**Motorized pan and tilt head for small cameras: product brief**

**Who and why**
- Solo video makers and teachers need to aim a camera they can't reach: on a tall tripod, behind a desk, in front of themselves.
- We sell it under our own brand, mostly online. It has to work out of the box, and a return costs us the margin.

**What it does**
- Turns and tilts a camera from our 2.4 GHz hand remote (a separate job). Keys and a channel number on the head.
- Payload 2 kg, centre of mass up to 60 mm above the camera plate's underside and 15 mm forward.
- Pan: any number of turns either way, 12°/s.
- Tilt: at least 30° up and down, 3°/s.
- Holds its aim with no power on the drives.
- Works on a tripod up to 5° out of level.

**Must fit**
- Tripod screws 3/8-16 and 1/4-20 (ISO 1222).
- Arca-Swiss plates, 38 mm wide, 45° flanks starting 1 mm above the underside, put in from above.
- USB-C for charging.

**Limits**
- Within a 120 mm cube at any tilt, without the camera.
- At most 900 g with battery.
- At least 1.5 hours with both axes moving. The user swaps the battery without tools.
- 0 to 40 °C, outdoors, dry but dusty.

**Rough handling**
- People will turn the camera by hand. That must not damage the drives.
- A slack clamp must not let the camera slide out endwise.

**Business**
- 20,000 a year.
- Retail about 140 dollars, so 40 dollars ex works.
- The maker is a contract manufacturer of photo and small electrical goods. It has presses, moulding, machining, gear cutting, casting, sheet metal work, printing, finishing and board assembly, with local suppliers for sintering, extrusion, forging, springs, rubber, motors and optics.

**Design reasoning**

**1. What the camera asks of each axis**

The plate seat ends up 32.7 mm above the tilt axis, so the payload's centre is 92.7 mm above it and 15 mm forward. The latest the tilt can switch off is 36.5°, and the tripod may add 5°:

- Tilt: 19.62 N × (92.7 sin 41.5° + 15 cos 41.5°) mm = 1.43 N m.
- Pan, on a 5° slope: 19.6 N × 67 mm × sin 5° = 0.11 N m.

Tilt is the hard axis. Pan mostly needs to turn without end.

**2. Endless pan without a wire across the joint**

A pan motor in the fixed base, with the battery or tilt drive above it, needs a slip ring. Instead, both motors, the boards and the cell ride in the turning body, and the base, spindle and pan wheel, all passive, stay with the tripod. The pan worm rolls round that fixed wheel. No wire crosses either joint.

**3. A low cradle, not a side arm**

A side arm could put the tilt axis through the camera's centre and save torque. But the plate then hangs 60 mm below the axis. With a 50 mm plate its corner swings at 65 mm, so over a 48 mm body the axis stands at 113 mm, and a hub of only 10 mm radius breaks the 120 mm limit. A cradle that straddles a low housing, with its axis at 61.5 mm, tops out at 116 mm with its plate stops drawn out. The price is the 1.43 N m.

**4. Holding aim with the power off**

A stepper that holds by current takes 0.39² × 5 Ω × 2 phases = 1.5 W an axis, all the time. A single-start worm holds by friction. The lead angles are atan(0.6/9) = 3.8° for pan and atan(0.7/9) = 4.4° for tilt, against a friction angle of about 7° at a coefficient of 0.12.

**5. Cheap motors, large ratios**

Servos with encoders don't suit a 40 dollar cost. Two 25 mm can steppers with counted steps do. Each gives about 3 mN m at 1,250 rpm.

| | Pan | Tilt |
|---|---|---|
| Gearbox × wheel | 10 × 60 = 600 | 50 × 50 = 2,500 |
| Speed at 1,250 rpm | 12.5°/s | 3°/s |
| Worm torque per newton at the teeth | 0.90 N mm | 0.95 N mm |
| Output | 3 × 10 × 0.8 / 0.90 × 18 = 0.48 N m | 3 × 50 × 0.72 / 0.95 × 17.5 = 2.0 N m |
| Needed | 0.11 N m | 1.43 N m |

The tilt teeth carry 1,430 / 17.5 = 82 N. The wheel has no throat, so I count on half its 6 mm width: 82 / (3 × 0.7 × 0.41) = 95 MPa. Acetal would be cheaper but yields near 65 MPa. The wheels are phosphor bronze on case-hardened steel worms.

**6. Two drives in a 96 mm body**

The worms lie parallel, front to back, 22.5 mm either side of the pan axis: one under the tilt wheel, one beside the pan wheel. The gearboxes have a 7 mm offset. I turn the tilt motor down and the pan motor up, so both 26 mm cases fit between floor and deck. Turned the other way, the tilt motor would stand through the deck. Panel board, motors, worms and an 18650 cell in line fill the depth.

**7. One casting sets both meshes**

Bearings held in plastic halves would let the worm centres move with moulding and heat. One zinc die casting holds all eight bearings and both motor faces. Zinc takes thin uprights with 0.6° of draft. It is about 2.5 times as dense as aluminium, so base, cradle and moving jaw are aluminium and the case is ABS.

The pan bearings (10 × 22 × 6) are 11 mm apart. The payload's tipping moment of 1.47 N m loads each with 1,470 / 11 = 134 N and bends the 10 mm journal to 15 MPa. A wave washer takes out their play.

**8. Hands on the camera**

A twist on the body would go straight into the pan teeth. So a disc spring squeezes the pan wheel between a keyed plate and a washer with 590 N, and it slips at 590 × 17.5 mm × 0.10 to 0.14 = 1.0 to 1.45 N m, above anything the motor gives at speed. The user therefore tightens the head on its tripod by the base. Tilt has no clutch, because one that slipped under the payload would drop the camera. Before release it must get one all the same, which even at its lowest friction holds well above 1.43 N m and slips before the wheel's teeth suffer; its setting and the room for it on the shaft have to be worked out.

**9. Ends of the tilt**

A finger on the shaft trips a microswitch between 33° and 36.5°. If that fails, cap screws under the cradle land on the deck at 38°.

**10. A plate that drops in**

The moving jaw opens until 38.8 mm is clear between the lips, so a 38 mm plate goes in from above. Clamped, the jaw has 1.4 mm of travel left. At 0.3 N m by hand an M5 screw gives 0.3 / (0.2 × 0.005) = 300 N. A sprung pin stands 1.5 mm out of the seat and into the plate's recess, to keep the plate from sliding out of a slack clamp. It is still too short: a slack plate can lift 2.3 mm, clear of it, so the pin and its travel must grow beyond that.

A plate without a recess only presses the pin down and could slide out with the camera. So a bent steel stop stands at each end of the cradle. Fixed ones would keep long plates out; these slide 9 mm on a slot, and the user sets them with a screwdriver for plates up to 80 mm long. They stand 3.6 mm above the seat, and a slack plate lifts (38 − 33.4) / 2 = 2.3 mm at most before it leaves the lips. At 41.5° the payload pushes with 19.6 × sin 41.5° = 13 N; an M3 screw at 0.5 N m holds 0.5 / (0.2 × 0.003) × 0.15 = 125 N. For a longer plate the user turns the stops over, out of its way.

**11. Keys, dust and battery**

Keys are domes in a film over springy tongues of the case, which saves separate buttons. A skirt under the body dips 1 mm into the base's rim, and a felt ring seals the left end of the tilt shaft. The cell lies behind a latched door at the rear, on a pull ribbon.

**Making, at 20,000 a year**

- Die-cast: chassis (zinc); base, cradle, jaw, end blocks, hub plate and tilt sleeve (aluminium). Bearing seats are bored afterwards.
- Moulded: shell, cover, door and knob in ABS; limit cam in acetal.
- Turned from bar: spindle, shaft, worms, plugs, spacer, tripod insert. Wheels are turned and hobbed.
- Stamped or die-cut: clutch plate, seal retainer, plate stops (then bent), window, rubber pad.
- Headed: clamp stud and safety pin.
- Formed and routed: the two key films. Coiled: jaw and pin springs. Etched and soldered: three boards.
- Bought: gearmotors, bearings, switches, display, cell and holder, springs for clutch and preload, screws.

**Assembly**

1. Fit pan bearings, spacer and wave washer to the chassis, then the front worm bearings. Push in the spindle with its clutch and fit the lock nut.
2. Fit the tilt bearings and push in the shaft with its wheel, through the cam.
3. Screw the worms in from the rear, add bearings and plugs, then motors and limit switches. Both drives can be tried in the open.
4. Put cell holder, panel board and chassis into the shell, then the other boards. Motor, switch and panel leads plug into the main board, and two clips hold the long ones off the gears.
5. Fit felt seal, retainer, deck film and light pipes to the cover. Close it with four screws from below and screw on the base.
6. Push in the tilt sleeve from the left and lower the assembled clamp over it; fit hub plate and end screws.
7. Put in the cell, door, window and overlay.

For service, the four screws release the cover once cradle, tilt sleeve and base are off. No wire goes to it.

**Check against the brief**

| Target | Verdict |
|---|---|
| 2 kg at 60 and 15 mm, 5° slope | Not yet shown: 1.43 N m, a little more with the cradle's own weight, leaves under a tenth to the 1.5 rated, and the 2.0 at full speed rests on assumed motor torque and friction. Both are to be measured, cold and hot; if they fall short, tilt needs a stronger motor |
| Keys, channel number, remote | Keys and display: met, with five keys and two digits. Radio: not in the model, to be tested once it has a place on a board |
| Pan endless, 12°/s | Met: 12.5°/s |
| Tilt 30°, 3°/s | Met: 33° at the earliest trip, 3°/s |
| Holds unpowered | To be tested with greased worms under vibration |
| Tripod, plate, USB-C | Met: 3/8-16 insert with a 1/4-20 reducer, 38.8 mm between the lips for a 38 mm plate, 5 V USB-C socket |
| 120 mm cube | Met: 98 × 97 × 110 mm at the worst tilt, 98 × 104 × 116 mm with the plate stops drawn out |
| 900 g | To be weighed; estimates run from 752 to 826 g |
| 1.5 h | To be tested; 2.5 Ah × 3.7 V / 3.8 W = 2.4 h |
| Battery without tools | Met: thumb latch and pull ribbon |
| 0 to 40 °C | To be tested; the drives stop at 55 °C on the board, so at 40 °C the 3.8 W inside may warm it by only 15 K. Whether both axes can then run for 1.5 hours has to be worked out first |
| Dust | To be tested; the skirt leaves a gap of nearly 2 mm, and the right end of the tilt shaft, the charging socket and four sound holes have no seal. If dust reaches the gears or boards, they need a closer skirt, a second felt ring, a plug and a mesh |
| Turned by hand | Pan: clutch to be tested. Tilt: missed, the teeth take it; the model still lacks the tilt clutch |
| Slack clamp | Plates up to 80 mm long: met by calculation, with the stops set. Longer plates: missed without a recess for the pin, and with one too until the pin stands out more than 2.3 mm. Either way the camera can fall, so before release the buyer must say how long a plate the head has to take; the model has no stop for plates over 80 mm |
| 40 dollars | Not costed, so the maker has to price it before release; counted steppers, one chassis casting and keys in the case serve it |

Trade-offs I accept:

- Backlash of 0.06 to 0.14 mm at the teeth is 0.2° to 0.46° at the camera.
- The wheels must bed in on their worms.
- Lost steps go unseen.
- Opening the clamp from a 38 mm plate takes nearly seven turns.
- Charging at 0.3 A takes a night.

design.py (build123d, millimetres) builds the pieces and their assembly, and ends with product, the parts list, where each made piece names the folder of its shop programs. Its other words: bodies: what moves as one, the first standing still; joins: how the copies of a body hold; joints: a tree, each at 0 in the pose drawn; stops: copies that meet at the end of a range; couples: gears, screws, belts and cables; followers: pushed along until they touch; springs: their two ends; cables: drawn only; order: each copy with the way it comes from, and how far; show: about six seconds of the product at work; stands: false if it is held, hung or bolted down; mounted: what a wall, door or bench holds; limbs: a latch, tab or flap that bends as part of its piece; carries: the load of its use; yearly: how many are made in a year; spec: the ratings, loads, sizes and flows of such a product; drives: what moves each axis; tools: tool points with their payload. Part 1 of 3:

FILE: design.py
"""Motorized pan and tilt camera head: two worm drives in a body that turns on a scale base."""

import math
from functools import cache

from build123d import *


# ---- axes and pose
TILT_Z = 61.5  # height of the tilt axis; it crosses the pan axis
TILT_POSE = -8
TILT_LIMIT = 35
BASE_POSE = -1.5

# ---- moulds and dies
SHUT_OFF = 3  # lean of an opening's edge at which cavity and core shut on each other

# ---- scale base
BASE_R, BASE_H, BASE_WALL, BASE_FOOT, BASE_CHAMFER = 44.5, 9.5, 2.4, 0.3, 0.4
TICKS, TICK_W, TICK_DEPTH, TICK_SHORT, TICK_LONG = 36, 0.6, 0.25, 4.2, 5.6
PAD_D, PAD_HOLE, PAD_T = 80, 34, 1
HUB_TOP, BASE_SCREW_R, BASE_SCREW_Z = 9, 11, 5.5
INSERT_D, INSERT_FLANGE_D, INSERT_FLANGE_T, INSERT_Z = 13.5, 15.6, 1.5, 0.8
TRIPOD_D, TRIPOD_PITCH = 9.525, 25.4 / 16  # 3/8-16 UNC tripod socket, ISO 1222
REDUCER_D, REDUCER_PITCH, REDUCER_L = 6.35, 25.4 / 20, 8  # 1/4-20 UNC

# ---- pan spindle and its bearings
FLANGE_D, FLANGE_TOP, SPINDLE_STEP_D, JOURNAL_D, JOURNAL_TOP = 28, 13.5, 15, 10, 43
SEAT_D, SEAT_PLAY, SEAT_FLATS = 12, 0.03, 10.6
NUT_THREAD, RELIEF_D, RELIEF_W, SPINDLE_TOP = 8, 6.2, 2, 55
PAN_BEARING_D, PAN_BEARING_W, LOWER_BEARING_Z, UPPER_BEARING_Z = 22, 6, 26.5, 37.5  # 6900
SPACER_D, PRELOAD_GAP = 12.5, 0.6
LOWER_SEAT_D, UPPER_SEAT_D = PAN_BEARING_D - 0.015, PAN_BEARING_D + 0.01  # pressed; sliding under the wave washer
SPACER_Z = LOWER_BEARING_Z + PAN_BEARING_W
SPACER_L = UPPER_BEARING_Z - SPACER_Z
BOSS_TOP = UPPER_BEARING_Z + PAN_BEARING_W

# ---- worm drives; lengths along a worm count from its pitch point, the motor lies toward minus
PAN_MODULE, PAN_TEETH, TILT_MODULE, TILT_TEETH = 0.6, 60, 0.7, 50
PRESSURE_ANGLE, WHEEL_W, WHEEL_BACKLASH, WORM_BACKLASH = 20, 6, 0.05, 0.05
WORM_PITCH_D, WORM_HALF_L, WORM_NECK_D, WORM_SHOULDER, WORM_TAIL, WORM_END = 9, 7, 6.4, 10, -16.8, 14.8
WORM_JOURNAL_D, WORM_JOURNAL_PLAY, WORM_BEARING_D, WORM_BEARING_W = 5, 0.01, 11, 5  # 685
WORM_PLUG_D, WORM_PLUG_PITCH, WORM_PLUG_L, WORM_PLUG_CHAMFER, WORM_PLUG_KEY = 12, 1, 4, 0.4, 5  # screwed in until the worm has no end play
WORM_PLUG_NOSE_D, WORM_PLUG_RECESS = 10.6, (9.2, 0.5)  # bears on the outer ring only
TANG_T, TANG_PLAY, TANG_SLOT_DEPTH = 2, 0.2, 2.8  # the motor's tang floats in a slot of the worm and passes torque only
MOTOR_FACE, MOTOR_OFFSET, MOTOR_PILOT, MOTOR_PILOT_L, MOTOR_SHAFT_D = -18, 7, 9, 1, 4
GEARBOX_D, GEARBOX_L, MOTOR_D, MOTOR_L, EAR_PITCH, EAR_T, LEAD_ANGLE = 26, 9, 25, 21, 32, 1, 55
WORM_X = (PAN_MODULE * PAN_TEETH + WORM_PITCH_D) / 2
TILT_WORM_Z = TILT_Z - (TILT_MODULE * TILT_TEETH + WORM_PITCH_D) / 2
WORM_SEAT_END = WORM_SHOULDER + WORM_BEARING_W

# ---- slip clutch: a disc spring squeezes the pan wheel between a keyed plate and a clamped washer
CLUTCH_D, CLUTCH_T, CLUTCH_PLAY, CLUTCH_WASHER_D, CLUTCH_WASHER_T = 25, 1.21, 0.1, 16, 1
DISC_SPRING_BORE, DISC_SPRING_T, DISC_SPRING_H = 12.2, 0.7, 0.95  # DIN 2093 C 25: 1.6 high when free, 590 N as fitted
SEAT_TOP = LOWER_BEARING_Z - CLUTCH_WASHER_T
PAN_WORM_Z = SEAT_TOP - WHEEL_W / 2
CLUTCH_Z = SEAT_TOP - WHEEL_W - CLUTCH_T
SEAT_Z = CLUTCH_Z - DISC_SPRING_H

# ---- chassis: one casting holds the bearings of both worms and both wheels
PLATE_Z, PLATE_T, PLATE_HALF_W, PLATE_REAR = 29.5, 2.5, 44.7, 25
PLATE_TOP = PLATE_Z + PLATE_T
BOSS_R, SHOULDER_D, STOCK = 13.3, 18.5, 0.3
LUG_R, LUG_INNER, LUG_END, LUG_TAPPED = 7.5, 11.9, WORM_SEAT_END + WORM_PLUG_L, 4.5
EAR_BOSS_R, EAR_BOSS_END, EAR_TAPPED = 3, -10.5, 5
UPRIGHT_X, UPRIGHT_R, UPRIGHT_FACE, UPRIGHT_CUT_Z = (11.35, 15.25), 9.3, 14.7, 50
TILT_BEARING_D, TILT_BEARING_W, TILT_FLANGE_D, TILT_FLANGE_T = 15, 4, 16.5, 0.8  # F6700
TILT_SEAT_D, TILT_BEARING_X = TILT_BEARING_D - 0.01, UPRIGHT_FACE + TILT_FLANGE_T
CASE_SCREW_X, CASE_SCREW_Y, CASE_SCREW_Z, CHASSIS_SCREW_Y = 40.5, (-36.2, 20.5), 27, -6
CASE_SCREWS = [(side * CASE_SCREW_X, y) for y in CASE_SCREW_Y for side in (-1, 1)]
CHASSIS_SCREWS = [(side * CASE_SCREW_X, CHASSIS_SCREW_Y) for side in (-1, 1)]
CELL_LEAD_X, CELL_LEAD_Z, LEAD_NOTCH = -33, 35, (6, 4)
CLIP_X, CLIP_Y = 20.5, (-5, 6)  # wire clips

# ---- limit switches and their cam; a switch is placed by the middle of its two holes
SWITCH_FACE, SWITCH_Y, SWITCH_Z, SWITCH_WING = -12, 13.25, 57.2, (16, 62.8)
SWITCH_SIZE, SWITCH_BASE, SWITCH_HOLES = (5.8, 6.5, 12.8), 1.5, (-3.25, 3.25)  # D2F pattern
PLUNGER_Z, PLUNGER_FREE, PLUNGER_TRAVEL = -4.7, 6, 1  # it trips at 5.5 +-0.3 from the holes, which is 33 to 36.5 degrees of tilt
CAM_X, CAM_L, CAM_D, CAM_SCREW, CAM_PAD = -11.2, 7, 13, 4.2, 6.7
FINGER_R, FINGER_TIP_R, FINGER_T, FINGER_W = 11, 1.5, 3, 1.2  # the finger bends if a plunger bottoms before the hard stop

# ---- body
BODY, CORNER_R, WALL, FLOOR_Z, SEAM_Z, DECK_Z = 96, 14, 2.2, 13, 38, 48
SHELL_TAPER, DECK_CHAMFER = 5, 2
LIP, LIP_PLAY, SKIRT_R, SKIRT_Z, FLOOR_HOLE = 1, 0.1, 40.3, 8.5, 30
FLOOR_TOP, CEILING = FLOOR_Z + WALL, DECK_Z - WALL
PANEL_W, PANEL_H, PANEL_R, PANEL_Z = 67, 19.2, 4, 25.7
FILM_T = 0.254  # 0.010 inch overlay film
KEY_X, KEY_Z, KEY_D, KEY_RISE = (-25.2, -14.1, -4.4, 5.3), 27.7, 8.2, 0.35
WINDOW_X, WINDOW_W, WINDOW_H = 22.5, 14.2, 7.8
PANE_W, PANE_H, PANE_T = WINDOW_W + 3.6, WINDOW_H + 3.6, 0.75  # its rim lies under the overlay
GAUGE_FILM_X, GAUGE_FILM_Y = (20.8, 45.6), (-23, 30)
GAUGE_X, GAUGE_KEY_Y, GAUGE_KEY_D, LAMP_D, LED_Y = 38.3, -12.5, 7.6, 2, [-2.5 + 5.6 * k for k in range(4)]
SOUND_AT, SOUND_PITCH, SOUND_D = (-35, -30.5), (4.7, 5.3), 1.7
DOOR_HALF_W, DOOR_H, DOOR_T, DOOR_BEVEL = 34.4, 21, 1.5, 25
DOOR_TOP, DOOR_SILL, DOOR_BARB = -0.35, 0.1 - DOOR_H, 0.85  # along the wall from the seam, the barb from the door's top
LATCH_L, LATCH_H, LATCH_T, LATCH_DROP = 7, 3.4, 0.8, 1.1  # its top drops toward the bend, to swing in under the cover
CELL_Y, CELL_Z, CELL_D, CELL_L, HOLDER_Y, HOLDER_SIZE = 35.8, 26.75, 18.4, 65, 25.3, (77, 15, 20.5)  # 18650
CELL_PLAY, RIBBON_X, RIBBON_T, FUSE_SIZE = 0.15, (7, 15), 0.12, (4, 0.8, 12)

# ---- tilt housing: three steps and two collars, which stand clear of the deck
STEP_X = (-31.7, -10.7, 5, 18.6)
BIG_STEP_R, MID_STEP, SMALL_STEP_R, SHOULDER = 23, (6, 60, 13.8), 12, (17, 52.5, 5)  # y, z and radius of a rounding
STEP_DRAFT, STEP_EDGE_R, STEP_FOOT_R, SHOULDER_BLEND = 1.5, 0.8, 1.5, 3
ROOM_CORNER_R, ROOM_FOOT_R = WALL / 2, 2  # behind a step's edge and behind its foot
LEFT_BOSS_X = -35.4  # the cradle's cheek clears the retainer's screws at the end of its float
LEFT_BOSS_R, RIGHT_BOSS_X, RIGHT_BOSS_R = 11.75, 22.9, 11
COLLAR_BORE, FELT_BORE, FELT_D, FELT_T = 14.2, 11.6, 15.4, 2.5
RETAINER_D, RETAINER_BORE, RETAINER_HOLE, RETAINER_T, RETAINER_SCREW_R = 24, 13.8, 2.4, 1.21, 9.5

# ---- boards
BOARD_T, TACT_H, TACT_TRAVEL, KEY_GAP = 1.2, 3.8, 0.25, 0.15
KEY_W, KEY_ARM, KEY_SLOT, KEY_NECK = 3.6, 9.8, 1.1, 1
KEY_RELIEF_D, KEY_RELIEF, PIP_D = 11.2, 0.35, 2.6  # the film lies free round each dome: 3.5 N for it, 0.5 for the tongue and 1 for the switch
PIP_H = KEY_RELIEF + KEY_RISE - 0.05
MAIN_Z, MAIN_FRONT, MAIN_SCREWS, SOCKET_Y, LEFT_SOCKET_Y = 39, 19.5, [(-11.5, 22.4), (14.9, 22.4)], 27.5, 29
MAIN_SOCKETS = {"cell": (-31, LEFT_SOCKET_Y), "limits": (-18.4, LEFT_SOCKET_Y), "tilt": (-3.8, SOCKET_Y), "panel": (6.2, SOCKET_Y), "pan": (21.9, SOCKET_Y), "gauge": (31.2, SOCKET_Y)}
USB_Y, USB_MOUTH, USB_TAB, USB_NOTCH_W = 30.2, -47.8, -46.7, 10
PANEL_BOARD_Y, PANEL_BOARD_W, PANEL_BOARD_Z = -39.65, 74, (16.2, 42.5)
PANEL_SOCKET_Z, PANEL_SOCKET_X, BUZZER_AT = 33, 3.4, (-30.5, 36.8)
GAUGE_Z, GAUGE_BOARD_X, GAUGE_BOARD_Y = 39.7, (30.4, 45.3), (-17.5, 16.3)
GAUGE_SCREWS, GAUGE_SOCKET, LIGHT_PIPE_Z = [(33.2, -6), (42.4, 5.9)], (35, 10.2), 42

# ---- tilt shaft; from here on z counts from the tilt axis, with the cradle level
SHAFT_D, SHAFT_PLAY, SHAFT_KNURL, SHAFT_STUB_D, SHAFT_FLATS, SHAFT_COLLAR_D, FORK_W = 10, 0.01, 0.06, 9.9, 8, 12.6, 8.1
SHAFT_X, SHAFT_TAPPED, SHAFT_DRILLED, CAM_TAPPED = (-29, 17), 12, 14, 4.2
WHEEL_X = (-WORM_X - WHEEL_W / 2, -WORM_X + WHEEL_W / 2)
COLLAR_END = -TILT_BEARING_X - PRELOAD_GAP
SLEEVE_D, SLEEVE_X, SLEEVE_TANG = 12.8, -39.5, 2.2  # the tang is 0.7 shorter than the cheek is thick, so the screw always clamps

# ---- cradle and clamp
CRADLE_X, CRADLE_HALF_L, LEDGE_Z, LEDGE_TOP, CLAMP_FLOOR, UNDERSIDE = (-42.5, 27.9), 28, 16, 18.6, 31, 29
LEFT_WALL_X, RIGHT_WALL_X, LEFT_CHEEK_X, RIGHT_CHEEK_X = (-38.8, -36.5), (12.1, 15.3), -39.4, 24.5
LEFT_CHEEK, RIGHT_CHEEK = [(12.3, -1.3), (5, -6)], [(12.8, -2), (11, -7), (7.5, -9.6)]
FIXED_JAW_X, FIXED_JAW_HALF_L, FIXED_JAW_TOP = (-26.5, -22.3), 19.5, 36.3  # back and root
DOVETAIL_Z, DOVETAIL = 33.2, 2.8  # Arca-Swiss plate: 38 wide, flanks at 45 degrees from 1 above its underside
PLATE_SEAT = DOVETAIL_Z - 0.5  # raised seat between the jaws: they grip a 38 plate with 1.4 of travel left
SEAT_LANDS = [((FIXED_JAW_X[1], -14), FIXED_JAW_HALF_L), ((-15, 8), 6), ((7, 13.7), FIXED_JAW_HALF_L)]  # span in x and half length
JAW_X, JAW_T, JAW_HALF_L, JAW_Z, JAW_TRAVEL = 22.1, 6.1, 21, (21.9, 36.8), 6.8
TONGUE_Y, TONGUE_Z, TONGUE_L, TONGUE_PLAY = (7, 16.5), (25.9, 28.9), 12.6, 0.15
TONGUE_SECTION = [(TONGUE_Y, TONGUE_Z[0]), ((TONGUE_Y[0], 11.5), 22.1)]  # span and underside of the blade and of its rib
STUD_Z, STUD_BOSS_X, SPRING_SEAT_D, SPRING_SEAT_X, JAW_POCKET = 24.5, 8, 7.8, 14.5, 3.6
KNOB_NECK_R, KNOB_NECK_L, KNOB_R, KNOB_L, KNOB_RIBS, RIB_R, RIB_Z = 4.5, 6.7, 7.8, 21.3, 10, 8.85, (8.5, 18.2)
KNOB_PARTING, KNOB_CORED = 13, 18
STUD_D, STUD_PITCH, STUD_COLLAR_D, STUD_COLLAR_T, STUD_END = 5, 0.8, 8.8, 1.8, 18.8  # the steel collar bears on the jaw
E_CLIP_GROOVE, E_CLIP_D, E_CLIP_T = 3.2, 7, 0.6  # DIN 6799: it stops the knob with the jaw fully open
E_CLIP_Z = STUD_BOSS_X - JAW_X - JAW_T - E_CLIP_T
STUD_TIP, STUD_THREAD_END, STUD_BLANK_D = E_CLIP_Z - 1.2, -2 * STUD_PITCH, STUD_D - 0.65 * STUD_PITCH
BLOCK_X, BLOCK_HALF_W, BLOCK_SCREW_PITCH, BLOCK_SCREW_Z, BLOCK_Y = -2.4, 12, 18, 24.8, (-29, -22.4)
POCKET_HALF_W, POCKET_Y, STOP_Y, STOP_Z, STOP_LUG_X = 7, 11, -25.2, 7, (2.1, 6.1)
PLATE_STOP_Y, PLATE_STOP_Z, PLATE_STOP_W, PLATE_STOP_T, PLATE_STOP_BEND = (-31, -12), 28.4, 9, 1.21, 1.25  # face and inner end, pushed in; narrow enough to pass the jaw's tongues
PLATE_STOP_SCREW_Y, PLATE_STOP_SLOT, PLATE_STOP_TRAVEL = -25.7, 3.4, 9
HUB_R, HUB_T, HUB_SPIGOT_D, HUB_SCREW_R = 11.75, 3.3, 13.3, 9.4
PIN_X, PIN_D, PIN_COLLAR_D, PIN_OUT, PIN_TRAVEL, PLUG_Z, PLUG_L = -5.7, 3.5, 4.9, 1.5, 1.6, 17.5, 6
PLUG_THREAD = PLUG_L + 1.6
PIN_TAIL = PLUG_Z + PLUG_L + PIN_TRAVEL
PIN_COLLAR_Z = UNDERSIDE - 1
JAW_SPRING_D, JAW_SPRING_WIRE, JAW_SPRING_L = 7.4, 0.5, JAW_X + JAW_POCKET - SPRING_SEAT_X
PIN_SPRING_D, PIN_SPRING_WIRE, PIN_SPRING_L = 4.6, 0.35, PIN_COLLAR_Z - PLUG_Z - PLUG_L

ON_FLOOR = (Align.CENTER, Align.CENTER, Align.MIN)


def tan(degrees):
    return math.tan(math.radians(degrees))


def polar(radius, degrees):
    return radius * math.cos(math.radians(degrees)), radius * math.sin(math.radians(degrees))


PANEL_PLANE = Plane((0, -BODY / 2 + (SEAM_Z - PANEL_Z) * tan(SHELL_TAPER), PANEL_Z), (1, 0, 0), (0, -1, -tan(SHELL_TAPER)))
DOOR_PLANE = Plane((0, BODY / 2, SEAM_Z), (-1, 0, 0), (0, 1, -tan(SHELL_TAPER)))
PANEL_KEYS = [(x, KEY_Z - PANEL_Z) for x in KEY_X]
BASE_SCREWS = [polar(BASE_SCREW_R, 120 * k) for k in range(3)]
RETAINER_SCREWS = [polar(RETAINER_SCREW_R, 90 + 120 * k) for k in range(3)]
HUB_SCREWS = [polar(HUB_SCREW_R, 90 + 120 * k) for k in range(3)]
BLOCK_SCREWS = [BLOCK_X + side * BLOCK_SCREW_PITCH / 2 for side in (-1, 1)]


# ---------------------------------------------------------------- features that many pieces use
def pad(x, y, z, draft, corner=0):
    """A rib or block over the spans x and y that grows from z[0] to z[1] with draft."""
    with BuildPart() as block:
        with BuildSketch(Plane((sum(x) / 2, sum(y) / 2, z[0]), (1, 0, 0), (0, 0, z[1] - z[0]))):
            if corner:
                RectangleRounded(abs(x[1] - x[0]), abs(y[1] - y[0]), corner)
            else:
                Rectangle(abs(x[1] - x[0]), abs(y[1] - y[0]))
        extrude(amount=abs(z[1] - z[0]), taper=draft)
    return block.part


def post(start, way, d, length, draft=0):
    """A boss or hole of diameter d at start that runs along way with draft."""
    with BuildPart() as pin:
        with Locations(Plane(start, z_dir=way)):
            if draft:
                Cone(d / 2, d / 2 - length * tan(draft), length, align=ON_FLOOR)
            else:
                Cylinder(d / 2, length, align=ON_FLOOR)
    return pin.part


def turned(*outline):
    """The solid of revolution about z of an outline of (radius, z)."""
    with BuildPart() as round_part:
        with BuildSketch(Plane.XZ):
            Polygon(*outline, align=None)
        revolve(axis=Axis.Z)
    return round_part.part


def ring(bore, outside, length):
    return turned((bore / 2, 0), (outside / 2, 0), (outside / 2, length), (bore / 2, length))


def tapped(start, way, size, drill, thread, depth):
    """A blind tapped hole: the thread at its major diameter, then the tap drill with its point."""
    return Plane(start, z_dir=way) * turned((0, 0), (size / 2, 0), (size / 2, thread), (drill / 2, thread), (drill / 2, depth), (0, depth + drill / 2 / tan(59)))


def flatted(d, across):
    """A circle with two flats, which look along y."""
    with BuildSketch() as section:
        Circle(d / 2)
        Rectangle(2 * d, across, mode=Mode.INTERSECT)
    return section.sketch


def both(span, side):
    return side * span[0], side * span[1]


def rounded_box(inset, z, draft):
    """The body's plan, less an inset all round, from z[0] to z[1]."""
    half = BODY / 2 - inset
    return pad((-half, half), (-half, half), z, draft, CORNER_R - inset)


UP, DOWN, RIGHT, LEFT, BACK, FRONT = (0, 0, 1), (0, 0, -1), (1, 0, 0), (-1, 0, 0), (0, 1, 0), (0, -1, 0)


# ---------------------------------------------------------------- base and pan spindle
@cache
def base_casting():
    floor = PAD_T + 2.2
    rim_z = BASE_FOOT + BASE_CHAMFER
    foot_r = BASE_R - (BASE_H - rim_z) * tan(2)
    with BuildPart() as base:
        add(turned((0, BASE_FOOT), (PAD_HOLE / 2 - 0.4, BASE_FOOT), (PAD_HOLE / 2 - 0.2, PAD_T), (PAD_D / 2 + 0.2, PAD_T), (PAD_D / 2 + 0.4, BASE_FOOT),
                   (foot_r - BASE_CHAMFER, BASE_FOOT), (foot_r, rim_z), (BASE_R, BASE_H), (BASE_R - BASE_WALL, BASE_H),
                   (BASE_R - BASE_WALL - 0.4, floor + 0.8), (BASE_R - BASE_WALL - 1.2, floor), (0, floor)))
        with BuildSketch(Plane.XY.offset(floor)):  # ribs
            with PolarLocations(25, 6):
                Rectangle(35, 2.2)
        extrude(amount=3.8, taper=3)
        add(post((0, 0, floor), UP, 19, HUB_TOP - floor, 2))
        for x, y in BASE_SCREWS:
            add(post((x, y, floor), UP, 10.6, HUB_TOP - floor, 2))
        fillet([e for e in base.edges().filter_by_position(Axis.Z, floor - 0.01, floor + 0.01) if (e @ 0.5).length < BASE_R - 6], 0.5)
        for x, y in BASE_SCREWS:
            add(post((x, y, BASE_FOOT), UP, 6.7, BASE_SCREW_Z - BASE_FOOT, 3.5), mode=Mode.SUBTRACT)
            add(post((x, y, BASE_SCREW_Z), UP, 3.8, HUB_TOP - BASE_SCREW_Z, 3.5), mode=Mode.SUBTRACT)
        add(post((0, 0, BASE_FOOT), UP, INSERT_D - 0.3, HUB_TOP - BASE_FOOT, 3), mode=Mode.SUBTRACT)
        for k in range(TICKS):  # the ticks run out into the foot's chamfer
            top = TICK_SHORT if k % 3 else TICK_LONG
            with BuildSketch(Plane.XZ.rotated((0, 0, k * 360 / TICKS))):
                with Locations((foot_r - TICK_DEPTH, 0)):
                    Polygon((-0.05, 0), (1, 0), (1, top), ((top - rim_z) * tan(2), top), align=None)
            extrude(amount=TICK_W / 2, both=True, mode=Mode.SUBTRACT)
    return base.part


def make_scale_base():
    with BuildPart() as base:
        add(base_casting())
        add(post((0, 0, 0), UP, INSERT_D, HUB_TOP), mode=Mode.SUBTRACT)
    return base.part


def make_base_pad():
    with BuildPart() as rubber:
        with BuildSketch():
            Circle(PAD_D / 2)
            Circle(PAD_HOLE / 2, mode=Mode.SUBTRACT)
        extrude(amount=PAD_T)
    return rubber.part


def make_tripod_insert():
    r, bore, top = INSERT_D / 2 + 0.02, TRIPOD_D / 2, HUB_TOP + INSERT_FLANGE_T
    with BuildPart() as insert:
        add(turned((bore, INSERT_Z), (r - 0.5, INSERT_Z), (r, INSERT_Z + 0.5), (r, HUB_TOP), (INSERT_FLANGE_D / 2 - 0.02, HUB_TOP),
                   (INSERT_FLANGE_D / 2 - 0.02, top - 0.3), (INSERT_FLANGE_D / 2 - 0.32, top), (bore, top)))
    return insert.part


def make_pan_spindle():
    recess, thread, seat = HUB_TOP + INSERT_FLANGE_T + 0.2, JOURNAL_TOP + RELIEF_W, (SEAT_D - SEAT_PLAY) / 2
    with BuildPart() as spindle:
        add(turned((0, recess), (INSERT_FLANGE_D / 2, recess), (INSERT_FLANGE_D / 2, HUB_TOP), (FLANGE_D / 2, HUB_TOP), (FLANGE_D / 2, FLANGE_TOP - 0.4),
                   (FLANGE_D / 2 - 0.4, FLANGE_TOP), (SPINDLE_STEP_D / 2, FLANGE_TOP), (SPINDLE_STEP_D / 2, SEAT_Z), (seat, SEAT_Z), (seat, SEAT_TOP - 0.3), (seat - 0.3, SEAT_TOP),
                   (JOURNAL_D / 2, SEAT_TOP), (JOURNAL_D / 2, JOURNAL_TOP - 0.4), (JOURNAL_D / 2 - 0.4, JOURNAL_TOP), (RELIEF_D / 2, JOURNAL_TOP), (RELIEF_D / 2, thread),
                   (NUT_THREAD / 2, thread), (NUT_THREAD / 2, SPINDLE_TOP - 0.8), (NUT_THREAD / 2 - 0.8, SPINDLE_TOP), (0, SPINDLE_TOP)))
        for side in (-1, 1):
            add(pad((-SEAT_D, SEAT_D), both((SEAT_FLATS / 2, SEAT_D), side), (SEAT_Z, SEAT_TOP), 0), mode=Mode.SUBTRACT)
        with Locations(*[(x, y, FLANGE_TOP) for x, y in BASE_SCREWS]):
            Hole(1.5)
    return spindle.part


def make_clutch_plate():
    with BuildPart() as plate:
        with BuildSketch():
            Circle(CLUTCH_D / 2)
            add(flatted(SEAT_D + CLUTCH_PLAY, SEAT_FLATS + CLUTCH_PLAY), mode=Mode.SUBTRACT)
        extrude(amount=CLUTCH_T)
    return plate.part


def make_bearing_spacer():
    with BuildPart() as spacer:
        add(ring(JOURNAL_D + 0.1, SPACER_D, SPACER_L))
    return spacer.part


# ---------------------------------------------------------------- worms and wheels
def lead_angle(module):
    return math.degrees(math.atan(module / WORM_PITCH_D))


def tooth_gaps(module, teeth):
    """The right-handed involute gaps of a wheel about z, with a tooth on +x in its middle plane."""
    pitch_r = module * teeth / 2
    base_r, root_r, out_r = pitch_r * math.cos(math.radians(PRESSURE_ANGLE)), pitch_r - 1.25 * module, pitch_r + 1.3 * module
    involute = lambda r: math.degrees(math.tan(a := math.acos(min(base_r / r, 1))) - a)
    half = lambda r: 90 / teeth + math.degrees(WHEEL_BACKLASH / 2 / pitch_r) + involute(r) - involute(pitch_r)
    length = WHEEL_W + 1
    twist = math.degrees(length * tan(lead_angle(module)) / pitch_r)
    with BuildSketch(Plane.XY.offset(-length / 2).rotated((0, 0, 180 / teeth - twist / 2))) as gap:
        with BuildLine():
            flanks = [ThreePointArc(*[polar(r, side * half(r)) for r in (root_r, pitch_r, out_r)]) for side in (-1, 1)]
            Line(flanks[0] @ 0, flanks[1] @ 0)
            Line(flanks[0] @ 1, flanks[1] @ 1)
        make_face()
    one = Solid.extrude_linear_with_rotation(gap.sketch.face(), (0, 0, 0), (0, 0, length), twist)
    return [one.rotate(Axis.Z, 360 * k / teeth) for k in range(teeth)]


def worm_wheel(module, teeth, bore_d):
    """A bronze wheel about z, with its lead-in toward +z. The hob can't sink a throat, so the teeth are helical and bed in on the hardened worm"""
    tip, half, bore = module * (teeth + 2) / 2, WHEEL_W / 2, bore_d / 2
    with BuildPart() as wheel:
        add(turned((bore, -half), (tip, -half), (tip, half), (bore + 0.4, half), (bore, half - 0.4)))
        add(tooth_gaps(module, teeth), mode=Mode.SUBTRACT)
    return wheel.part


def make_pan_wheel():
    return worm_wheel(PAN_MODULE, PAN_TEETH, SEAT_D)


def make_tilt_wheel():
    return worm_wheel(TILT_MODULE, TILT_TEETH, SHAFT_D)


def worm_groove(module, radius):
    """Half the width of a worm's groove at a radius."""
    return math.pi * module / 4 + WORM_BACKLASH / 2 + (radius - WORM_PITCH_D / 2) * tan(PRESSURE_ANGLE)


def worm(module):
    """A single-start right-handed worm along z, whose groove passes +x at z = 0."""
    lead, tip, root = math.pi * module, WORM_PITCH_D / 2 + module, WORM_PITCH_D / 2 - 1.25 * module
    with BuildPart() as turn:
        with BuildLine() as path:
            Helix(lead, lead, WORM_PITCH_D / 2)
        with BuildSketch(Plane.XZ):
            Polygon(*[(r, side * worm_groove(module, r)) for r, side in ((root, -1), (tip + 0.2, -1), (tip + 0.2, 1), (root, 1))], align=None)
        sweep(path=path.line, is_frenet=True)
    journal, neck = (WORM_JOURNAL_D - WORM_JOURNAL_PLAY) / 2, WORM_NECK_D / 2
    with BuildPart() as part:
        add(turned((0, WORM_TAIL), (journal - 0.3, WORM_TAIL), (journal, WORM_TAIL + 0.3), (journal, -WORM_SHOULDER), (neck, -WORM_SHOULDER), (neck, -WORM_HALF_L),
                   (tip - 0.8, -WORM_HALF_L), (tip, 0.8 - WORM_HALF_L), (tip, WORM_HALF_L), (neck, WORM_HALF_L), (neck, WORM_SHOULDER), (journal, WORM_SHOULDER),
                   (journal, WORM_END - 0.3), (journal - 0.3, WORM_END), (0, WORM_END)))
        for k in range(math.floor(-WORM_HALF_L / lead - 0.5), math.ceil(WORM_HALF_L / lead + 0.5)):
            with Locations((0, 0, k * lead)):
                add(turn.part, mode=Mode.SUBTRACT)
        with Locations((0, 0, WORM_TAIL)):
            Box(WORM_PITCH_D, TANG_T + TANG_PLAY, TANG_SLOT_DEPTH, align=ON_FLOOR, mode=Mode.SUBTRACT)
    return part.part


def make_pan_worm():
    return worm(PAN_MODULE)


def make_tilt_worm():
    return worm(TILT_MODULE)


def make_worm_plug():
    (recess_d, recess), nose, r = WORM_PLUG_RECESS, WORM_PLUG_NOSE_D / 2, WORM_PLUG_D / 2
    with BuildPart() as plug_:
        add(turned((0, recess), (recess_d / 2, recess), (recess_d / 2, 0), (nose, 0), (r, WORM_PLUG_CHAMFER), (r, WORM_PLUG_L), (0, WORM_PLUG_L)))
        with BuildSketch():
            RegularPolygon(WORM_PLUG_KEY / 2 + 0.03, 6, major_radius=False)
        extrude(amount=WORM_PLUG_L, mode=Mode.SUBTRACT)
    return plug_.part


# ---------------------------------------------------------------- chassis
def round_topped(radius, height):
    """The outline of a drafted lug that is round about the origin and stands on y = -height."""
    foot = radius + height * tan(1)
    with BuildSketch() as outline:
        with BuildLine():
            arc = CenterArc((0, 0), radius, 1, 178)
            Polyline(arc @ 1, (-foot, -height), (foot, -height), arc @ 0)
        make_face()
    return outline.sketch


def worm_lug(x, z_plate, z_axis, y):
    """A drafted lug between y[0] and y[1] at its tip, round about a worm's axis."""
    way, rise = math.copysign(1, z_axis - z_plate), abs(z_axis - z_plate)
    spread = (rise + LUG_R) * tan(0.75)
    with BuildPart() as lug:
        extrude(Plane((x, y[0] - 1, z_axis), (-way, 0, 0), BACK) * round_topped(LUG_R, rise), amount=y[1] - y[0] + 2, dir=BACK)
        add(pad((x - 9, x + 9), (y[0] - spread, y[1] + spread), (z_plate, z_axis + way * (LUG_R + 1)), 0.75), mode=Mode.INTERSECT)
    return lug.part


def upright(side):
    """The wall that holds a tilt bearing; the left one has wings for the limit switches."""
    with BuildPart() as wall:
        extrude(Plane((0, 0, TILT_Z), BACK, RIGHT) * round_topped(UPRIGHT_R, TILT_Z - PLATE_TOP), amount=BODY / 2, both=True)
        if side < 0:
            add(pad((-BODY / 2, 0), (-SWITCH_WING[0], SWITCH_WING[0]), (PLATE_TOP, SWITCH_WING[1]), 0.6))
        add(pad(both(UPRIGHT_X, side), (-BODY / 2, BODY / 2), (PLATE_TOP, TILT_Z + UPRIGHT_R + 1), 0.6), mode=Mode.INTERSECT)
    return wall.part


WORM_SEATS = [(-WORM_X, PLATE_TOP, TILT_WORM_Z), (WORM_X, PLATE_Z, PAN_WORM_Z)]  # x, plate face, axis
EAR_SCREWS = [(x + side * EAR_PITCH / 2, z + math.copysign(MOTOR_OFFSET, x)) for x, _, z in WORM_SEATS for side in (-1, 1)]  # x, z
SWITCH_SCREWS = [(side * SWITCH_Y, SWITCH_Z + z) for side in (-1, 1) for z in SWITCH_HOLES]  # y, z
UPPER_SHOULDER = UPPER_BEARING_Z - PRELOAD_GAP


def lug_cores(side):
    """The cored holes in the front (-1) or rear (1) lugs; the front ones have a lead-in for the motor's pilot."""
    face, r = (MOTOR_FACE, MOTOR_PILOT / 2) if side < 0 else (LUG_END, WORM_BEARING_D / 2)
    core = turned((0, -1), (r + 0.3, -1), (r + 0.3, 0), (r - STOCK, 0.6), (r - STOCK - 0.3, 8), (0, 8))
    return [Plane((x, face, z), z_dir=(0, -side, 0)) * core for x, _, z in WORM_SEATS]


@cache
def chassis_casting():
    seat, front = PAN_BEARING_D / 2 - STOCK, MOTOR_FACE - 1
    with BuildPart() as chassis:
        with BuildSketch(Plane.XY.offset(PLATE_Z)) as plan:
            with Locations((0, (front + PLATE_REAR) / 2)):
                Rectangle(2 * PLATE_HALF_W, PLATE_REAR - front)
            fillet(plan.vertices().group_by(Axis.Y)[-1], 3.5)
        extrude(amount=PLATE_T, taper=1.5)
        add(pad((CELL_LEAD_X - LEAD_NOTCH[0] / 2, CELL_LEAD_X + LEAD_NOTCH[0] / 2), (PLATE_REAR - LEAD_NOTCH[1], PLATE_REAR + LEAD_NOTCH[1]), (PLATE_TOP, PLATE_Z), 3, 2),
            mode=Mode.SUBTRACT)  # the cell's fuse and lead pass here
        add(post((0, 0, PLATE_TOP), UP, 2 * BOSS_R, BOSS_TOP - PLATE_TOP, 1.5))
        add(pad((-BOSS_R, BOSS_R), (-UPRIGHT_R, UPRIGHT_R), (PLATE_TOP, BOSS_TOP), 1))  # ties the uprights to the boss
        add(post((0, 0, PLATE_Z), DOWN, 2 * BOSS_R, PLATE_Z - LOWER_BEARING_Z, 2))
        for seat_place in WORM_SEATS:
            add(worm_lug(*seat_place, (front, -LUG_INNER)))
            add(worm_lug(*seat_place, (LUG_INNER, LUG_END)))
        for x, z in EAR_SCREWS:
            for z_plate, z_end in ((PLATE_TOP, z + EAR_BOSS_R), (PLATE_Z, z - EAR_BOSS_R)):
                if not PLATE_Z <= z_end <= PLATE_TOP:
                    add(pad((x - EAR_BOSS_R, x + EAR_BOSS_R), (front, EAR_BOSS_END), (z_plate, z_end), 2))
        for side in (-1, 1):
            add(upright(side))
            add(pad((LUG_R - WORM_X - 3, -UPRIGHT_X[0] - 1), both((LUG_INNER + 0.3, SWITCH_WING[0] - 0.5), side), (PLATE_TOP, TILT_WORM_Z + LUG_R - 1.5), 0.75))  # ties a lug to the upright
            for z in ((PLATE_TOP, PLATE_TOP + 3.5), (PLATE_Z, PLATE_Z - 3.5)):  # stiffening ribs
                add(pad(both((CASE_SCREW_X - 1, CASE_SCREW_X + 1), side), (CHASSIS_SCREW_Y + 4.5, 15), z, 2))
        add(pad((-WORM_X - 6, WORM_X - LUG_R - 1), (21, 23), (PLATE_Z, PLATE_Z - 3.5), 2))
        for places, d, top in ((MAIN_SCREWS, 5, MAIN_Z), (GAUGE_SCREWS, 4.3, GAUGE_Z)):
            for x, y in places:
                add(post((x, y, PLATE_TOP), UP, d, top - PLATE_TOP, 1))
        split(bisect_by=Plane((0, MOTOR_FACE, 0), z_dir=BACK))  # one flat face for both motors
        add(lug_cores(-1) + lug_cores(1), mode=Mode.SUBTRACT)
        add(turned((0, LOWER_BEARING_Z), (seat, LOWER_BEARING_Z), (seat - 0.25, SPACER_Z - STOCK), (SHOULDER_D / 2 + 0.1, SPACER_Z - STOCK), (SHOULDER_D / 2 - 0.1, UPPER_SHOULDER + STOCK),
                   (seat - 0.25, UPPER_SHOULDER + STOCK), (seat, BOSS_TOP - 0.7), (seat + 0.7, BOSS_TOP), (0, BOSS_TOP)), mode=Mode.SUBTRACT)
        with BuildSketch(Plane.XY.offset(PLATE_Z)):  # a hole locates on one pilot of the shell, a slot takes its shrinkage
            with Locations(CASE_SCREWS[2]):
                Circle(5.3 / 2)
            with Locations(CASE_SCREWS[3]):
                SlotCenterToCenter(0.4, 5.3)
            with Locations(*CHASSIS_SCREWS):
                Circle(3.6 / 2)
        extrude(amount=PLATE_T, taper=3, mode=Mode.SUBTRACT)
    return chassis.part


def make_chassis():
    tight, bore = LOWER_SEAT_D / 2, TILT_SEAT_D / 2
    with BuildPart() as chassis:
        add(chassis_casting())
        add(turned((0, LOWER_BEARING_Z), (tight + 0.4, LOWER_BEARING_Z), (tight, LOWER_BEARING_Z + 0.4), (tight, SPACER_Z), (0, SPACER_Z)), mode=Mode.SUBTRACT)
        add(post((0, 0, UPPER_SHOULDER), UP, UPPER_SEAT_D, BOSS_TOP - UPPER_SHOULDER), mode=Mode.SUBTRACT)
        for x, _, z in WORM_SEATS:  # motor pilot, both bearing seats and the plug's thread, cut in line
            add(post((x, LUG_END + 1, z), FRONT, MOTOR_PILOT, LUG_END + 1 - MOTOR_FACE), mode=Mode.SUBTRACT)
            add(post((x, LUG_END + 1, z), FRONT, WORM_BEARING_D, LUG_END + 1 + WORM_SEAT_END), mode=Mode.SUBTRACT)
            add(post((x, LUG_END + 1, z), FRONT, WORM_PLUG_D, 1 + LUG_TAPPED), mode=Mode.SUBTRACT)
        cut_y, cut_z = (-SWITCH_WING[0], SWITCH_WING[0]), (UPRIGHT_CUT_Z, TILT_Z + UPRIGHT_R)
        add(pad((SWITCH_FACE, SWITCH_FACE + 1), cut_y, cut_z, 0), mode=Mode.SUBTRACT)
        for side in (-1, 1):
            add(pad(both((UPRIGHT_FACE, UPRIGHT_FACE + 1), side), cut_y, cut_z, 0), mode=Mode.SUBTRACT)
            add(Plane((side * UPRIGHT_FACE, 0, TILT_Z), z_dir=(-side, 0, 0)) * turned((0, 0), (bore + 0.3, 0), (bore, 0.3), (bore, 4), (0, 4)), mode=Mode.SUBTRACT)
        for y, z in SWITCH_SCREWS:
            add(post((SWITCH_FACE, y, z), LEFT, 2, 4), mode=Mode.SUBTRACT)
        for x, z in EAR_SCREWS:
            add(tapped((x, MOTOR_FACE, z), BACK, 3, 2.5, EAR_TAPPED, EAR_TAPPED + 0.8), mode=Mode.SUBTRACT)
        for x, y in MAIN_SCREWS:
            add(tapped((x, y, MAIN_Z), DOWN, 2.5, 2.05, 6, 7.5), mode=Mode.SUBTRACT)
        for x, y in GAUGE_SCREWS:
            add(tapped((x, y, GAUGE_Z), DOWN, 2, 1.6, 5, 6), mode=Mode.SUBTRACT)
    return chassis.part


# ---------------------------------------------------------------- lower shell, door and front overlay
def door_wedge(gap, top, depth):
    """The door's bevelled outline in its own frame, from depth[0] to depth[1] outside the wall."""
    half = lambda y, z: DOOR_HALF_W + y * tan(1) + z * tan(DOOR_BEVEL) - gap
    with BuildPart() as wedge:
        for z in depth:
            with BuildSketch(Plane.XY.offset(z)):
                Polygon(*[(side * half(y, z), y) for side, y in ((-1, gap - DOOR_H), (1, gap - DOOR_H), (1, top), (-1, top))], align=None)
        loft(ruled=True)
    return wedge.part


@cache
def shell_skin():
    with BuildPart() as skin:
        add(rounded_box(0, (SEAM_Z, FLOOR_Z), SHELL_TAPER))
        fillet(skin.edges().group_by(Axis.Z)[0], 1.2)
        add(rounded_box(WALL - LIP, (SEAM_Z, SEAM_Z + LIP), 2))
    return skin.part


@cache
def shell_room():
    with BuildPart() as room:
        add(rounded_box(WALL - 2 * tan(SHELL_TAPER), (SEAM_Z + 2, FLOOR_TOP), SHELL_TAPER))
        fillet(room.edges().group_by(Axis.Z)[0], 0.8)
    return room.part


def key_slot():
    """The slot that frees a key's springy tongue; its root lies toward -y."""
    with BuildSketch() as slot:
        for grow, mode in ((KEY_SLOT, Mode.ADD), (0, Mode.SUBTRACT)):
            with Locations((0, -KEY_ARM)):
                Rectangle(KEY_W + 2 * grow, KEY_ARM + KEY_W / 2 + grow, align=(Align.CENTER, Align.MIN), mode=mode)
        fillet([v for v in slot.vertices() if v.Y > 0], 0.6)
    return slot.sketch


def key_neck():
    """Where a key's tongue is thinned."""
    with BuildSketch() as neck:
        with Locations((0, -KEY_ARM)):
            Rectangle(KEY_W + KEY_SLOT, KEY_ARM - KEY_W / 2, align=(Align.CENTER, Align.MIN))
    return neck.sketch


@cache
def make_lower_shell():
    front_face, edge, holder_end = PANEL_BOARD_Y - BOARD_T, PANEL_BOARD_W / 2, HOLDER_SIZE[0] / 2
    with BuildPart() as shell:
        add(shell_skin())
        add(shell_room(), mode=Mode.SUBTRACT)
        for (x, y), top in zip(CASE_SCREWS, (PLATE_TOP, PLATE_TOP, PLATE_Z, PLATE_Z)):  # screw towers
            add(post((x, y, FLOOR_TOP - 1), UP, 9.4, top - FLOOR_TOP + 1, 0.75))
            add(pad((x, math.copysign(BODY / 2, x)), (y - 3, y + 3), (FLOOR_TOP - 1, top - 0.5), 0.75))
        for x, y in CASE_SCREWS[2:]:  # pilots for the chassis
            add(post((x, y, PLATE_Z), UP, 5.2, 1.5, 3))
        for x, y in CHASSIS_SCREWS:
            add(post((x, y, FLOOR_TOP - 1), UP, 6.4, PLATE_Z - FLOOR_TOP + 1, 0.75))
            add(pad((x, math.copysign(BODY / 2, x)), (y - 0.8, y + 0.8), (FLOOR_TOP - 1, PLATE_Z - 0.5), 0.75))
            add(post((x, y, PLATE_Z), DOWN, 2.4, PLATE_Z - FLOOR_TOP, 0.5), mode=Mode.SUBTRACT)
        add(pad((WORM_X - 4.5, WORM_X + 4.5), (MOTOR_FACE - 1, LUG_END + 1), (FLOOR_TOP, PAN_WORM_Z - LUG_R - 0.5), 10), mode=Mode.SUBTRACT)  # under the pan worm's lugs
        for side in (-1, 1):  # slots for the panel board and seat of the cell holder
            add(pad(both((edge - 4, edge - 2.4), side), (-BODY / 2, front_face - 0.02), (FLOOR_TOP - 1, 31), 0.5))
            add(pad(both((edge - 1.6, edge + 1.4), side), (PANEL_BOARD_Y + 0.02, PANEL_BOARD_Y + 1.7), (FLOOR_TOP - 1, 31), 0.5))
            add(pad(both((edge + 0.1, edge + 1.7), side), (-BODY / 2, PANEL_BOARD_Y + 1), (FLOOR_TOP - 1, 31), 0.5))
            add(pad(both((20, 21.4), side), (front_face - 1, PANEL_BOARD_Y + 1), (FLOOR_TOP - 1, PANEL_BOARD_Z[0]), 1))
            add(pad(both((10, 28), side), (HOLDER_Y - 1.6, HOLDER_Y - 0.02), (FLOOR_TOP - 1, 25), 0.75))
            add(pad(both((holder_end + 0.05, BODY / 2 + 1), side), (30.6, 32.4), (FLOOR_TOP - 1, MAIN_Z), 0.5))
            for x in (12, 30):
                add(pad(both((x, x + 1.4), side), (HOLDER_Y - 1, HOLDER_Y + HOLDER_SIZE[1]), (FLOOR_TOP - 1, CELL_Z - HOLDER_SIZE[2] / 2), 1))
        add(pad((-0.8, 0.8), (PANEL_BOARD_Y + 0.02, PANEL_BOARD_Y + 11), (FLOOR_TOP - 1, 29), 0.5))
        add(shell_skin(), mode=Mode.INTERSECT)
        add(turned((SKIRT_R - 1.7, FLOOR_Z), (SKIRT_R - 1.55, SKIRT_Z), (SKIRT_R - 0.15, SKIRT_Z), (SKIRT_R, FLOOR_Z)))  # dust skirt
        add(pad((-BODY / 2, -BODY / 2 + 1), (USB_Y - USB_NOTCH_W / 2 + 0.2, USB_Y + USB_NOTCH_W / 2 - 0.2), (SEAM_Z, MAIN_Z + BOARD_T - 0.1), 1))  # fills the cover's socket notch
        add(post((0, 0, FLOOR_Z), UP, FLOOR_HOLE, WALL, 2), mode=Mode.SUBTRACT)
        for x, y in CASE_SCREWS:
            add(post((x, y, FLOOR_Z), UP, 6.4, CASE_SCREW_Z - FLOOR_Z, 0.75), mode=Mode.SUBTRACT)
            add(post((x, y, CASE_SCREW_Z), UP, 3.2, PLATE_TOP - CASE_SCREW_Z, 0.75), mode=Mode.SUBTRACT)
        with BuildSketch(PANEL_PLANE):
            RectangleRounded(PANEL_W + 0.4, PANEL_H + 0.4, PANEL_R + 0.2)
        extrude(amount=-FILM_T, mode=Mode.SUBTRACT)
        with BuildSketch(PANEL_PLANE.offset(-FILM_T)):  # rebate for the display window
            with Locations((WINDOW_X, KEY_Z - PANEL_Z)):
                RectangleRounded(PANE_W + 0.4, PANE_H + 0.4, 1.2)
        extrude(amount=-PANE_T, taper=7, mode=Mode.SUBTRACT)
        with BuildSketch(PANEL_PLANE.offset(-FILM_T)):  # relief behind the keys
            with Locations(((KEY_X[0] + KEY_X[-1]) / 2, KEY_Z - PANEL_Z)):
                SlotCenterToCenter(KEY_X[-1] - KEY_X[0], KEY_RELIEF_D)
        extrude(amount=-KEY_RELIEF, taper=7, mode=Mode.SUBTRACT)
        for x, y in PANEL_KEYS:  # a pip on each tongue reaches up into the overlay's dome
            add(PANEL_PLANE * post((x, y, -FILM_T - KEY_RELIEF), UP, PIP_D, PIP_H, 10))
        with BuildSketch(Plane.XZ.offset(BODY / 2 - 4.2)):
            with Locations(*[(x, KEY_Z) for x in KEY_X]):
                add(key_slot())
            with Locations((WINDOW_X, KEY_Z)):
                RectangleRounded(WINDOW_W + 0.6, WINDOW_H + 0.6, 1)
        extrude(amount=4.2, mode=Mode.SUBTRACT)
        for x in KEY_X:
            neck = Plane.XZ.offset(BODY / 2 - 4.2) * Location((x, KEY_Z)) * key_neck()
            add(extrude(neck, amount=4.2, mode=Mode.PRIVATE).split(PANEL_PLANE.offset(KEY_NECK - WALL)), mode=Mode.SUBTRACT)
        add(DOOR_PLANE * door_wedge(0, 2, (-WALL - 0.4, 0.5)), mode=Mode.SUBTRACT)
    return shell.part


def latch_shape(inset, half_w):
    """The outside of the door's U-shaped latch, or with an inset the slot in it."""
    top, bottom, depth = DOOR_TOP - inset, DOOR_TOP - LATCH_H + inset, LATCH_L - inset
    with BuildPart() as shape:
        add(pad((-half_w - 1, half_w + 1), (bottom, top), (0, -depth), 0.5))
        add(pad((-half_w, half_w), (bottom - 1, top + 1), (0, -depth), SHUT_OFF), mode=Mode.INTERSECT)  # its sides lean
        with BuildSketch(Plane.YZ):
            Polygon((top, -DOOR_T), (top - LATCH_DROP, -LATCH_L), (top, -LATCH_L), align=None)
        extrude(amount=half_w, both=True, mode=Mode.SUBTRACT)
    return shape.part


def make_battery_door():
    top, sill, slot = DOOR_TOP, DOOR_SILL, DOOR_TOP - LATCH_H + LATCH_T
    with BuildPart() as door:
        add(door_wedge(0.1, top, (-DOOR_T, 0)))
        add(pad((-6, 6), (slot, 1), (-DOOR_T, 0), 0), mode=Mode.SUBTRACT)
        add(latch_shape(0, 5))
        add(latch_shape(LATCH_T, 6), mode=Mode.SUBTRACT)
        add(pad((-5, 5), (top - LATCH_T, top), (0, 1), 0.5))  # thumb tab
        with BuildSketch(Plane.YZ):  # barb behind the cover's skirt
            Polygon((top - 0.3, -1.2), (top + DOOR_BARB, -1.2), (top + DOOR_BARB, -1.6), (top - 0.9, -5), align=None)
        extrude(amount=4, both=True)
        for side in (-1, 1):  # tabs behind the sill
            add(pad(both((16, 24), side), (sill, sill + 1.2), (-DOOR_T, -WALL - 1.3), 1))
            add(pad(both((16.2, 23.8), side), (sill - 1.3, sill + 0.6), (-WALL - 0.12, -WALL - 1.3), 1))
    return door.part


def embossed_keys(places, d):
    """The outside and the inside of low key domes in a film."""
    with BuildPart() as dome:
        with BuildSketch(Plane.XZ):
            with BuildLine():
                Polyline((0, KEY_RISE), (0, 0), (d / 2, 0))
                TangentArc((0, KEY_RISE), (d / 2, 0), tangent=(1, 0))
            make_face()
        revolve(axis=Axis.Z)
    return [[Location((x, y, z)) * dome.part for x, y in places] for z in (FILM_T, 0)]


def make_front_overlay():
    with BuildPart() as film:
        with BuildSketch():
            RectangleRounded(PANEL_W, PANEL_H, PANEL_R)
            with Locations((WINDOW_X, KEY_Z - PANEL_Z)):  # the display window lies behind this opening
                RectangleRounded(WINDOW_W, WINDOW_H, 0.8, mode=Mode.SUBTRACT)
        extrude(amount=FILM_T)
        outside, inside = embossed_keys(PANEL_KEYS, KEY_D)
        add(outside)
        add(inside, mode=Mode.SUBTRACT)
    return film.part


def make_display_window():
    with BuildPart() as pane:
        with BuildSketch():
            RectangleRounded(PANE_W, PANE_H, 1)
        extrude(amount=PANE_T)
    return pane.part

# ---------------------------------------------------------------- top cover and what it carries
def step_outline(y, z, r, foot_z, foot_r):
    """A housing step seen along the tilt axis: two roundings at (-y, z) and (y, z), drafted walls and a fillet at the deck."""
    with BuildSketch() as outline:
        with BuildLine():
            arc = CenterArc((y, z), r, STEP_DRAFT, 90 - STEP_DRAFT)
            wall = lambda height: (arc @ 0).X + ((arc @ 0).Y - height) * tan(STEP_DRAFT)
            if foot_r:
                toe = wall(foot_z) + foot_r + 0.1
                FilletPolyline(arc @ 0, (wall(foot_z), foot_z), (toe, foot_z), radius=foot_r)
                Polyline((toe, foot_z), (toe, foot_z - 1), (0, foot_z - 1), (0, z + r))
            else:
                Polyline(arc @ 0, (wall(foot_z), foot_z), (0, foot_z), (0, z + r))
            if y:
                Line((0, z + r), arc @ 1)
        make_face()
        mirror(about=Plane.YZ)
    return outline.sketch


def housing_step(x, y, z, r, inside):
    """One step from x[0] to x[1], with drafted end walls; inside: its room instead."""
    wall, foot = (WALL, CEILING - 1) if inside else (0, DECK_Z - 1)
    lean = lambda height: (height - TILT_Z) * tan(STEP_DRAFT)
    with BuildPart() as ends:
        with BuildSketch(Plane.XZ):
            Polygon((x[0] + wall + lean(40), 40), (x[1] - wall - lean(40), 40), (x[1] - wall - lean(90), 90), (x[0] + wall + lean(90), 90), align=None)
        extrude(amount=BODY / 2, both=True)
    with BuildPart() as step:
        extrude(Plane.YZ * step_outline(y, z, r - wall, foot, 0), amount=BODY / 2, both=True)
        add(ends.part, mode=Mode.INTERSECT)
        rims = [e for f in step.faces().filter_by(GeomType.PLANE) if abs(f.normal_at().X) > 0.9 for e in f.edges() if e.center().Z > foot + 0.1]
        fillet(rims, ROOM_CORNER_R if inside else STEP_EDGE_R)
    return step.part


def blended_steps(steps, inside):
    """Steps on a patch of the deck, blended all round into it and into each other; inside: their rooms under the ceiling instead."""
    level, radius = (CEILING, ROOM_FOOT_R) if inside else (DECK_Z, STEP_FOOT_R)
    with BuildPart() as housing:
        add(pad((STEP_X[0] - 5, STEP_X[3] + 5), (-BIG_STEP_R - 5, BIG_STEP_R + 5), (level - 2, level), 0))
        add([housing_step(*step, inside) for step in steps])
        fillet([e for e in housing.edges(Select.NEW) if e.is_interior], radius)
    return housing.part


HOUSING = [((STEP_X[0], STEP_X[1]), 0, TILT_Z, BIG_STEP_R), ((STEP_X[1] - 6, STEP_X[2]), *MID_STEP),
           ((STEP_X[2] - 6, STEP_X[3]), 0, TILT_Z, SMALL_STEP_R), ((STEP_X[2] - 0.4, STEP_X[3] + 0.05), *SHOULDER)]


@cache
def cover_skin():
    with BuildPart() as skin:
        add(rounded_box(0, (SEAM_Z, DECK_Z), 1))
        chamfer(skin.edges().group_by(Axis.Z)[-1], DECK_CHAMFER)
        add(blended_steps(HOUSING[:2], False))
        add(housing_step(*HOUSING[2], False))
        add(blended_steps(HOUSING[3:], False))
        with BuildSketch(Plane.YZ.offset(STEP_X[2] - 1)):  # blend from the small step into its shoulders
            add(step_outline(0, TILT_Z, SMALL_STEP_R - 0.02, SHOULDER[1] + SHOULDER[2] - 0.02, SHOULDER_BLEND))
            Rectangle(BODY, 2 * TILT_Z, mode=Mode.INTERSECT)
        extrude(amount=STEP_X[3] - STEP_X[2] + 0.3, dir=RIGHT)
        add(post((STEP_X[0] + 1, 0, TILT_Z), LEFT, 2 * LEFT_BOSS_R + 0.2, STEP_X[0] + 1 - LEFT_BOSS_X, 1))
        add(post((STEP_X[3] - 1, 0, TILT_Z), RIGHT, 2 * RIGHT_BOSS_R + 0.1, RIGHT_BOSS_X - STEP_X[3] + 1, 1))
    return skin.part


@cache
def cover_room():
    with BuildPart() as room:
        add(rounded_box(WALL, (SEAM_Z, CEILING), 1))
        chamfer(room.edges().group_by(Axis.Z)[-1], 0.8)
        add(rounded_box(WALL - LIP - LIP_PLAY, (SEAM_Z, SEAM_Z + LIP + LIP_PLAY), 1))
        add(blended_steps(HOUSING[:2], True))
        add(housing_step(*HOUSING[2], True))
        add(blended_steps(HOUSING[3:], True))
        add(housing_step((STEP_X[2] - 6, STEP_X[2] + 6), SHOULDER[0] - 2.3, SHOULDER[1] - 0.1, SHOULDER[2], True))
        add(pad((STEP_X[3] - WALL - 2, SHAFT_X[1] + 0.7), (-SHAFT_D / 2 - 0.8, SHAFT_D / 2 + 0.8), (CEILING - 1, TILT_Z), 1))  # way for the shaft's end
    return room.part


def socket_notch():  # the cover's opening for the charging socket
    return pad((-BODY / 2 - 1, -BODY / 2 + 3), (USB_Y - USB_NOTCH_W / 2, USB_Y + USB_NOTCH_W / 2), (SEAM_Z, MAIN_Z + BOARD_T + 3.4), SHUT_OFF)
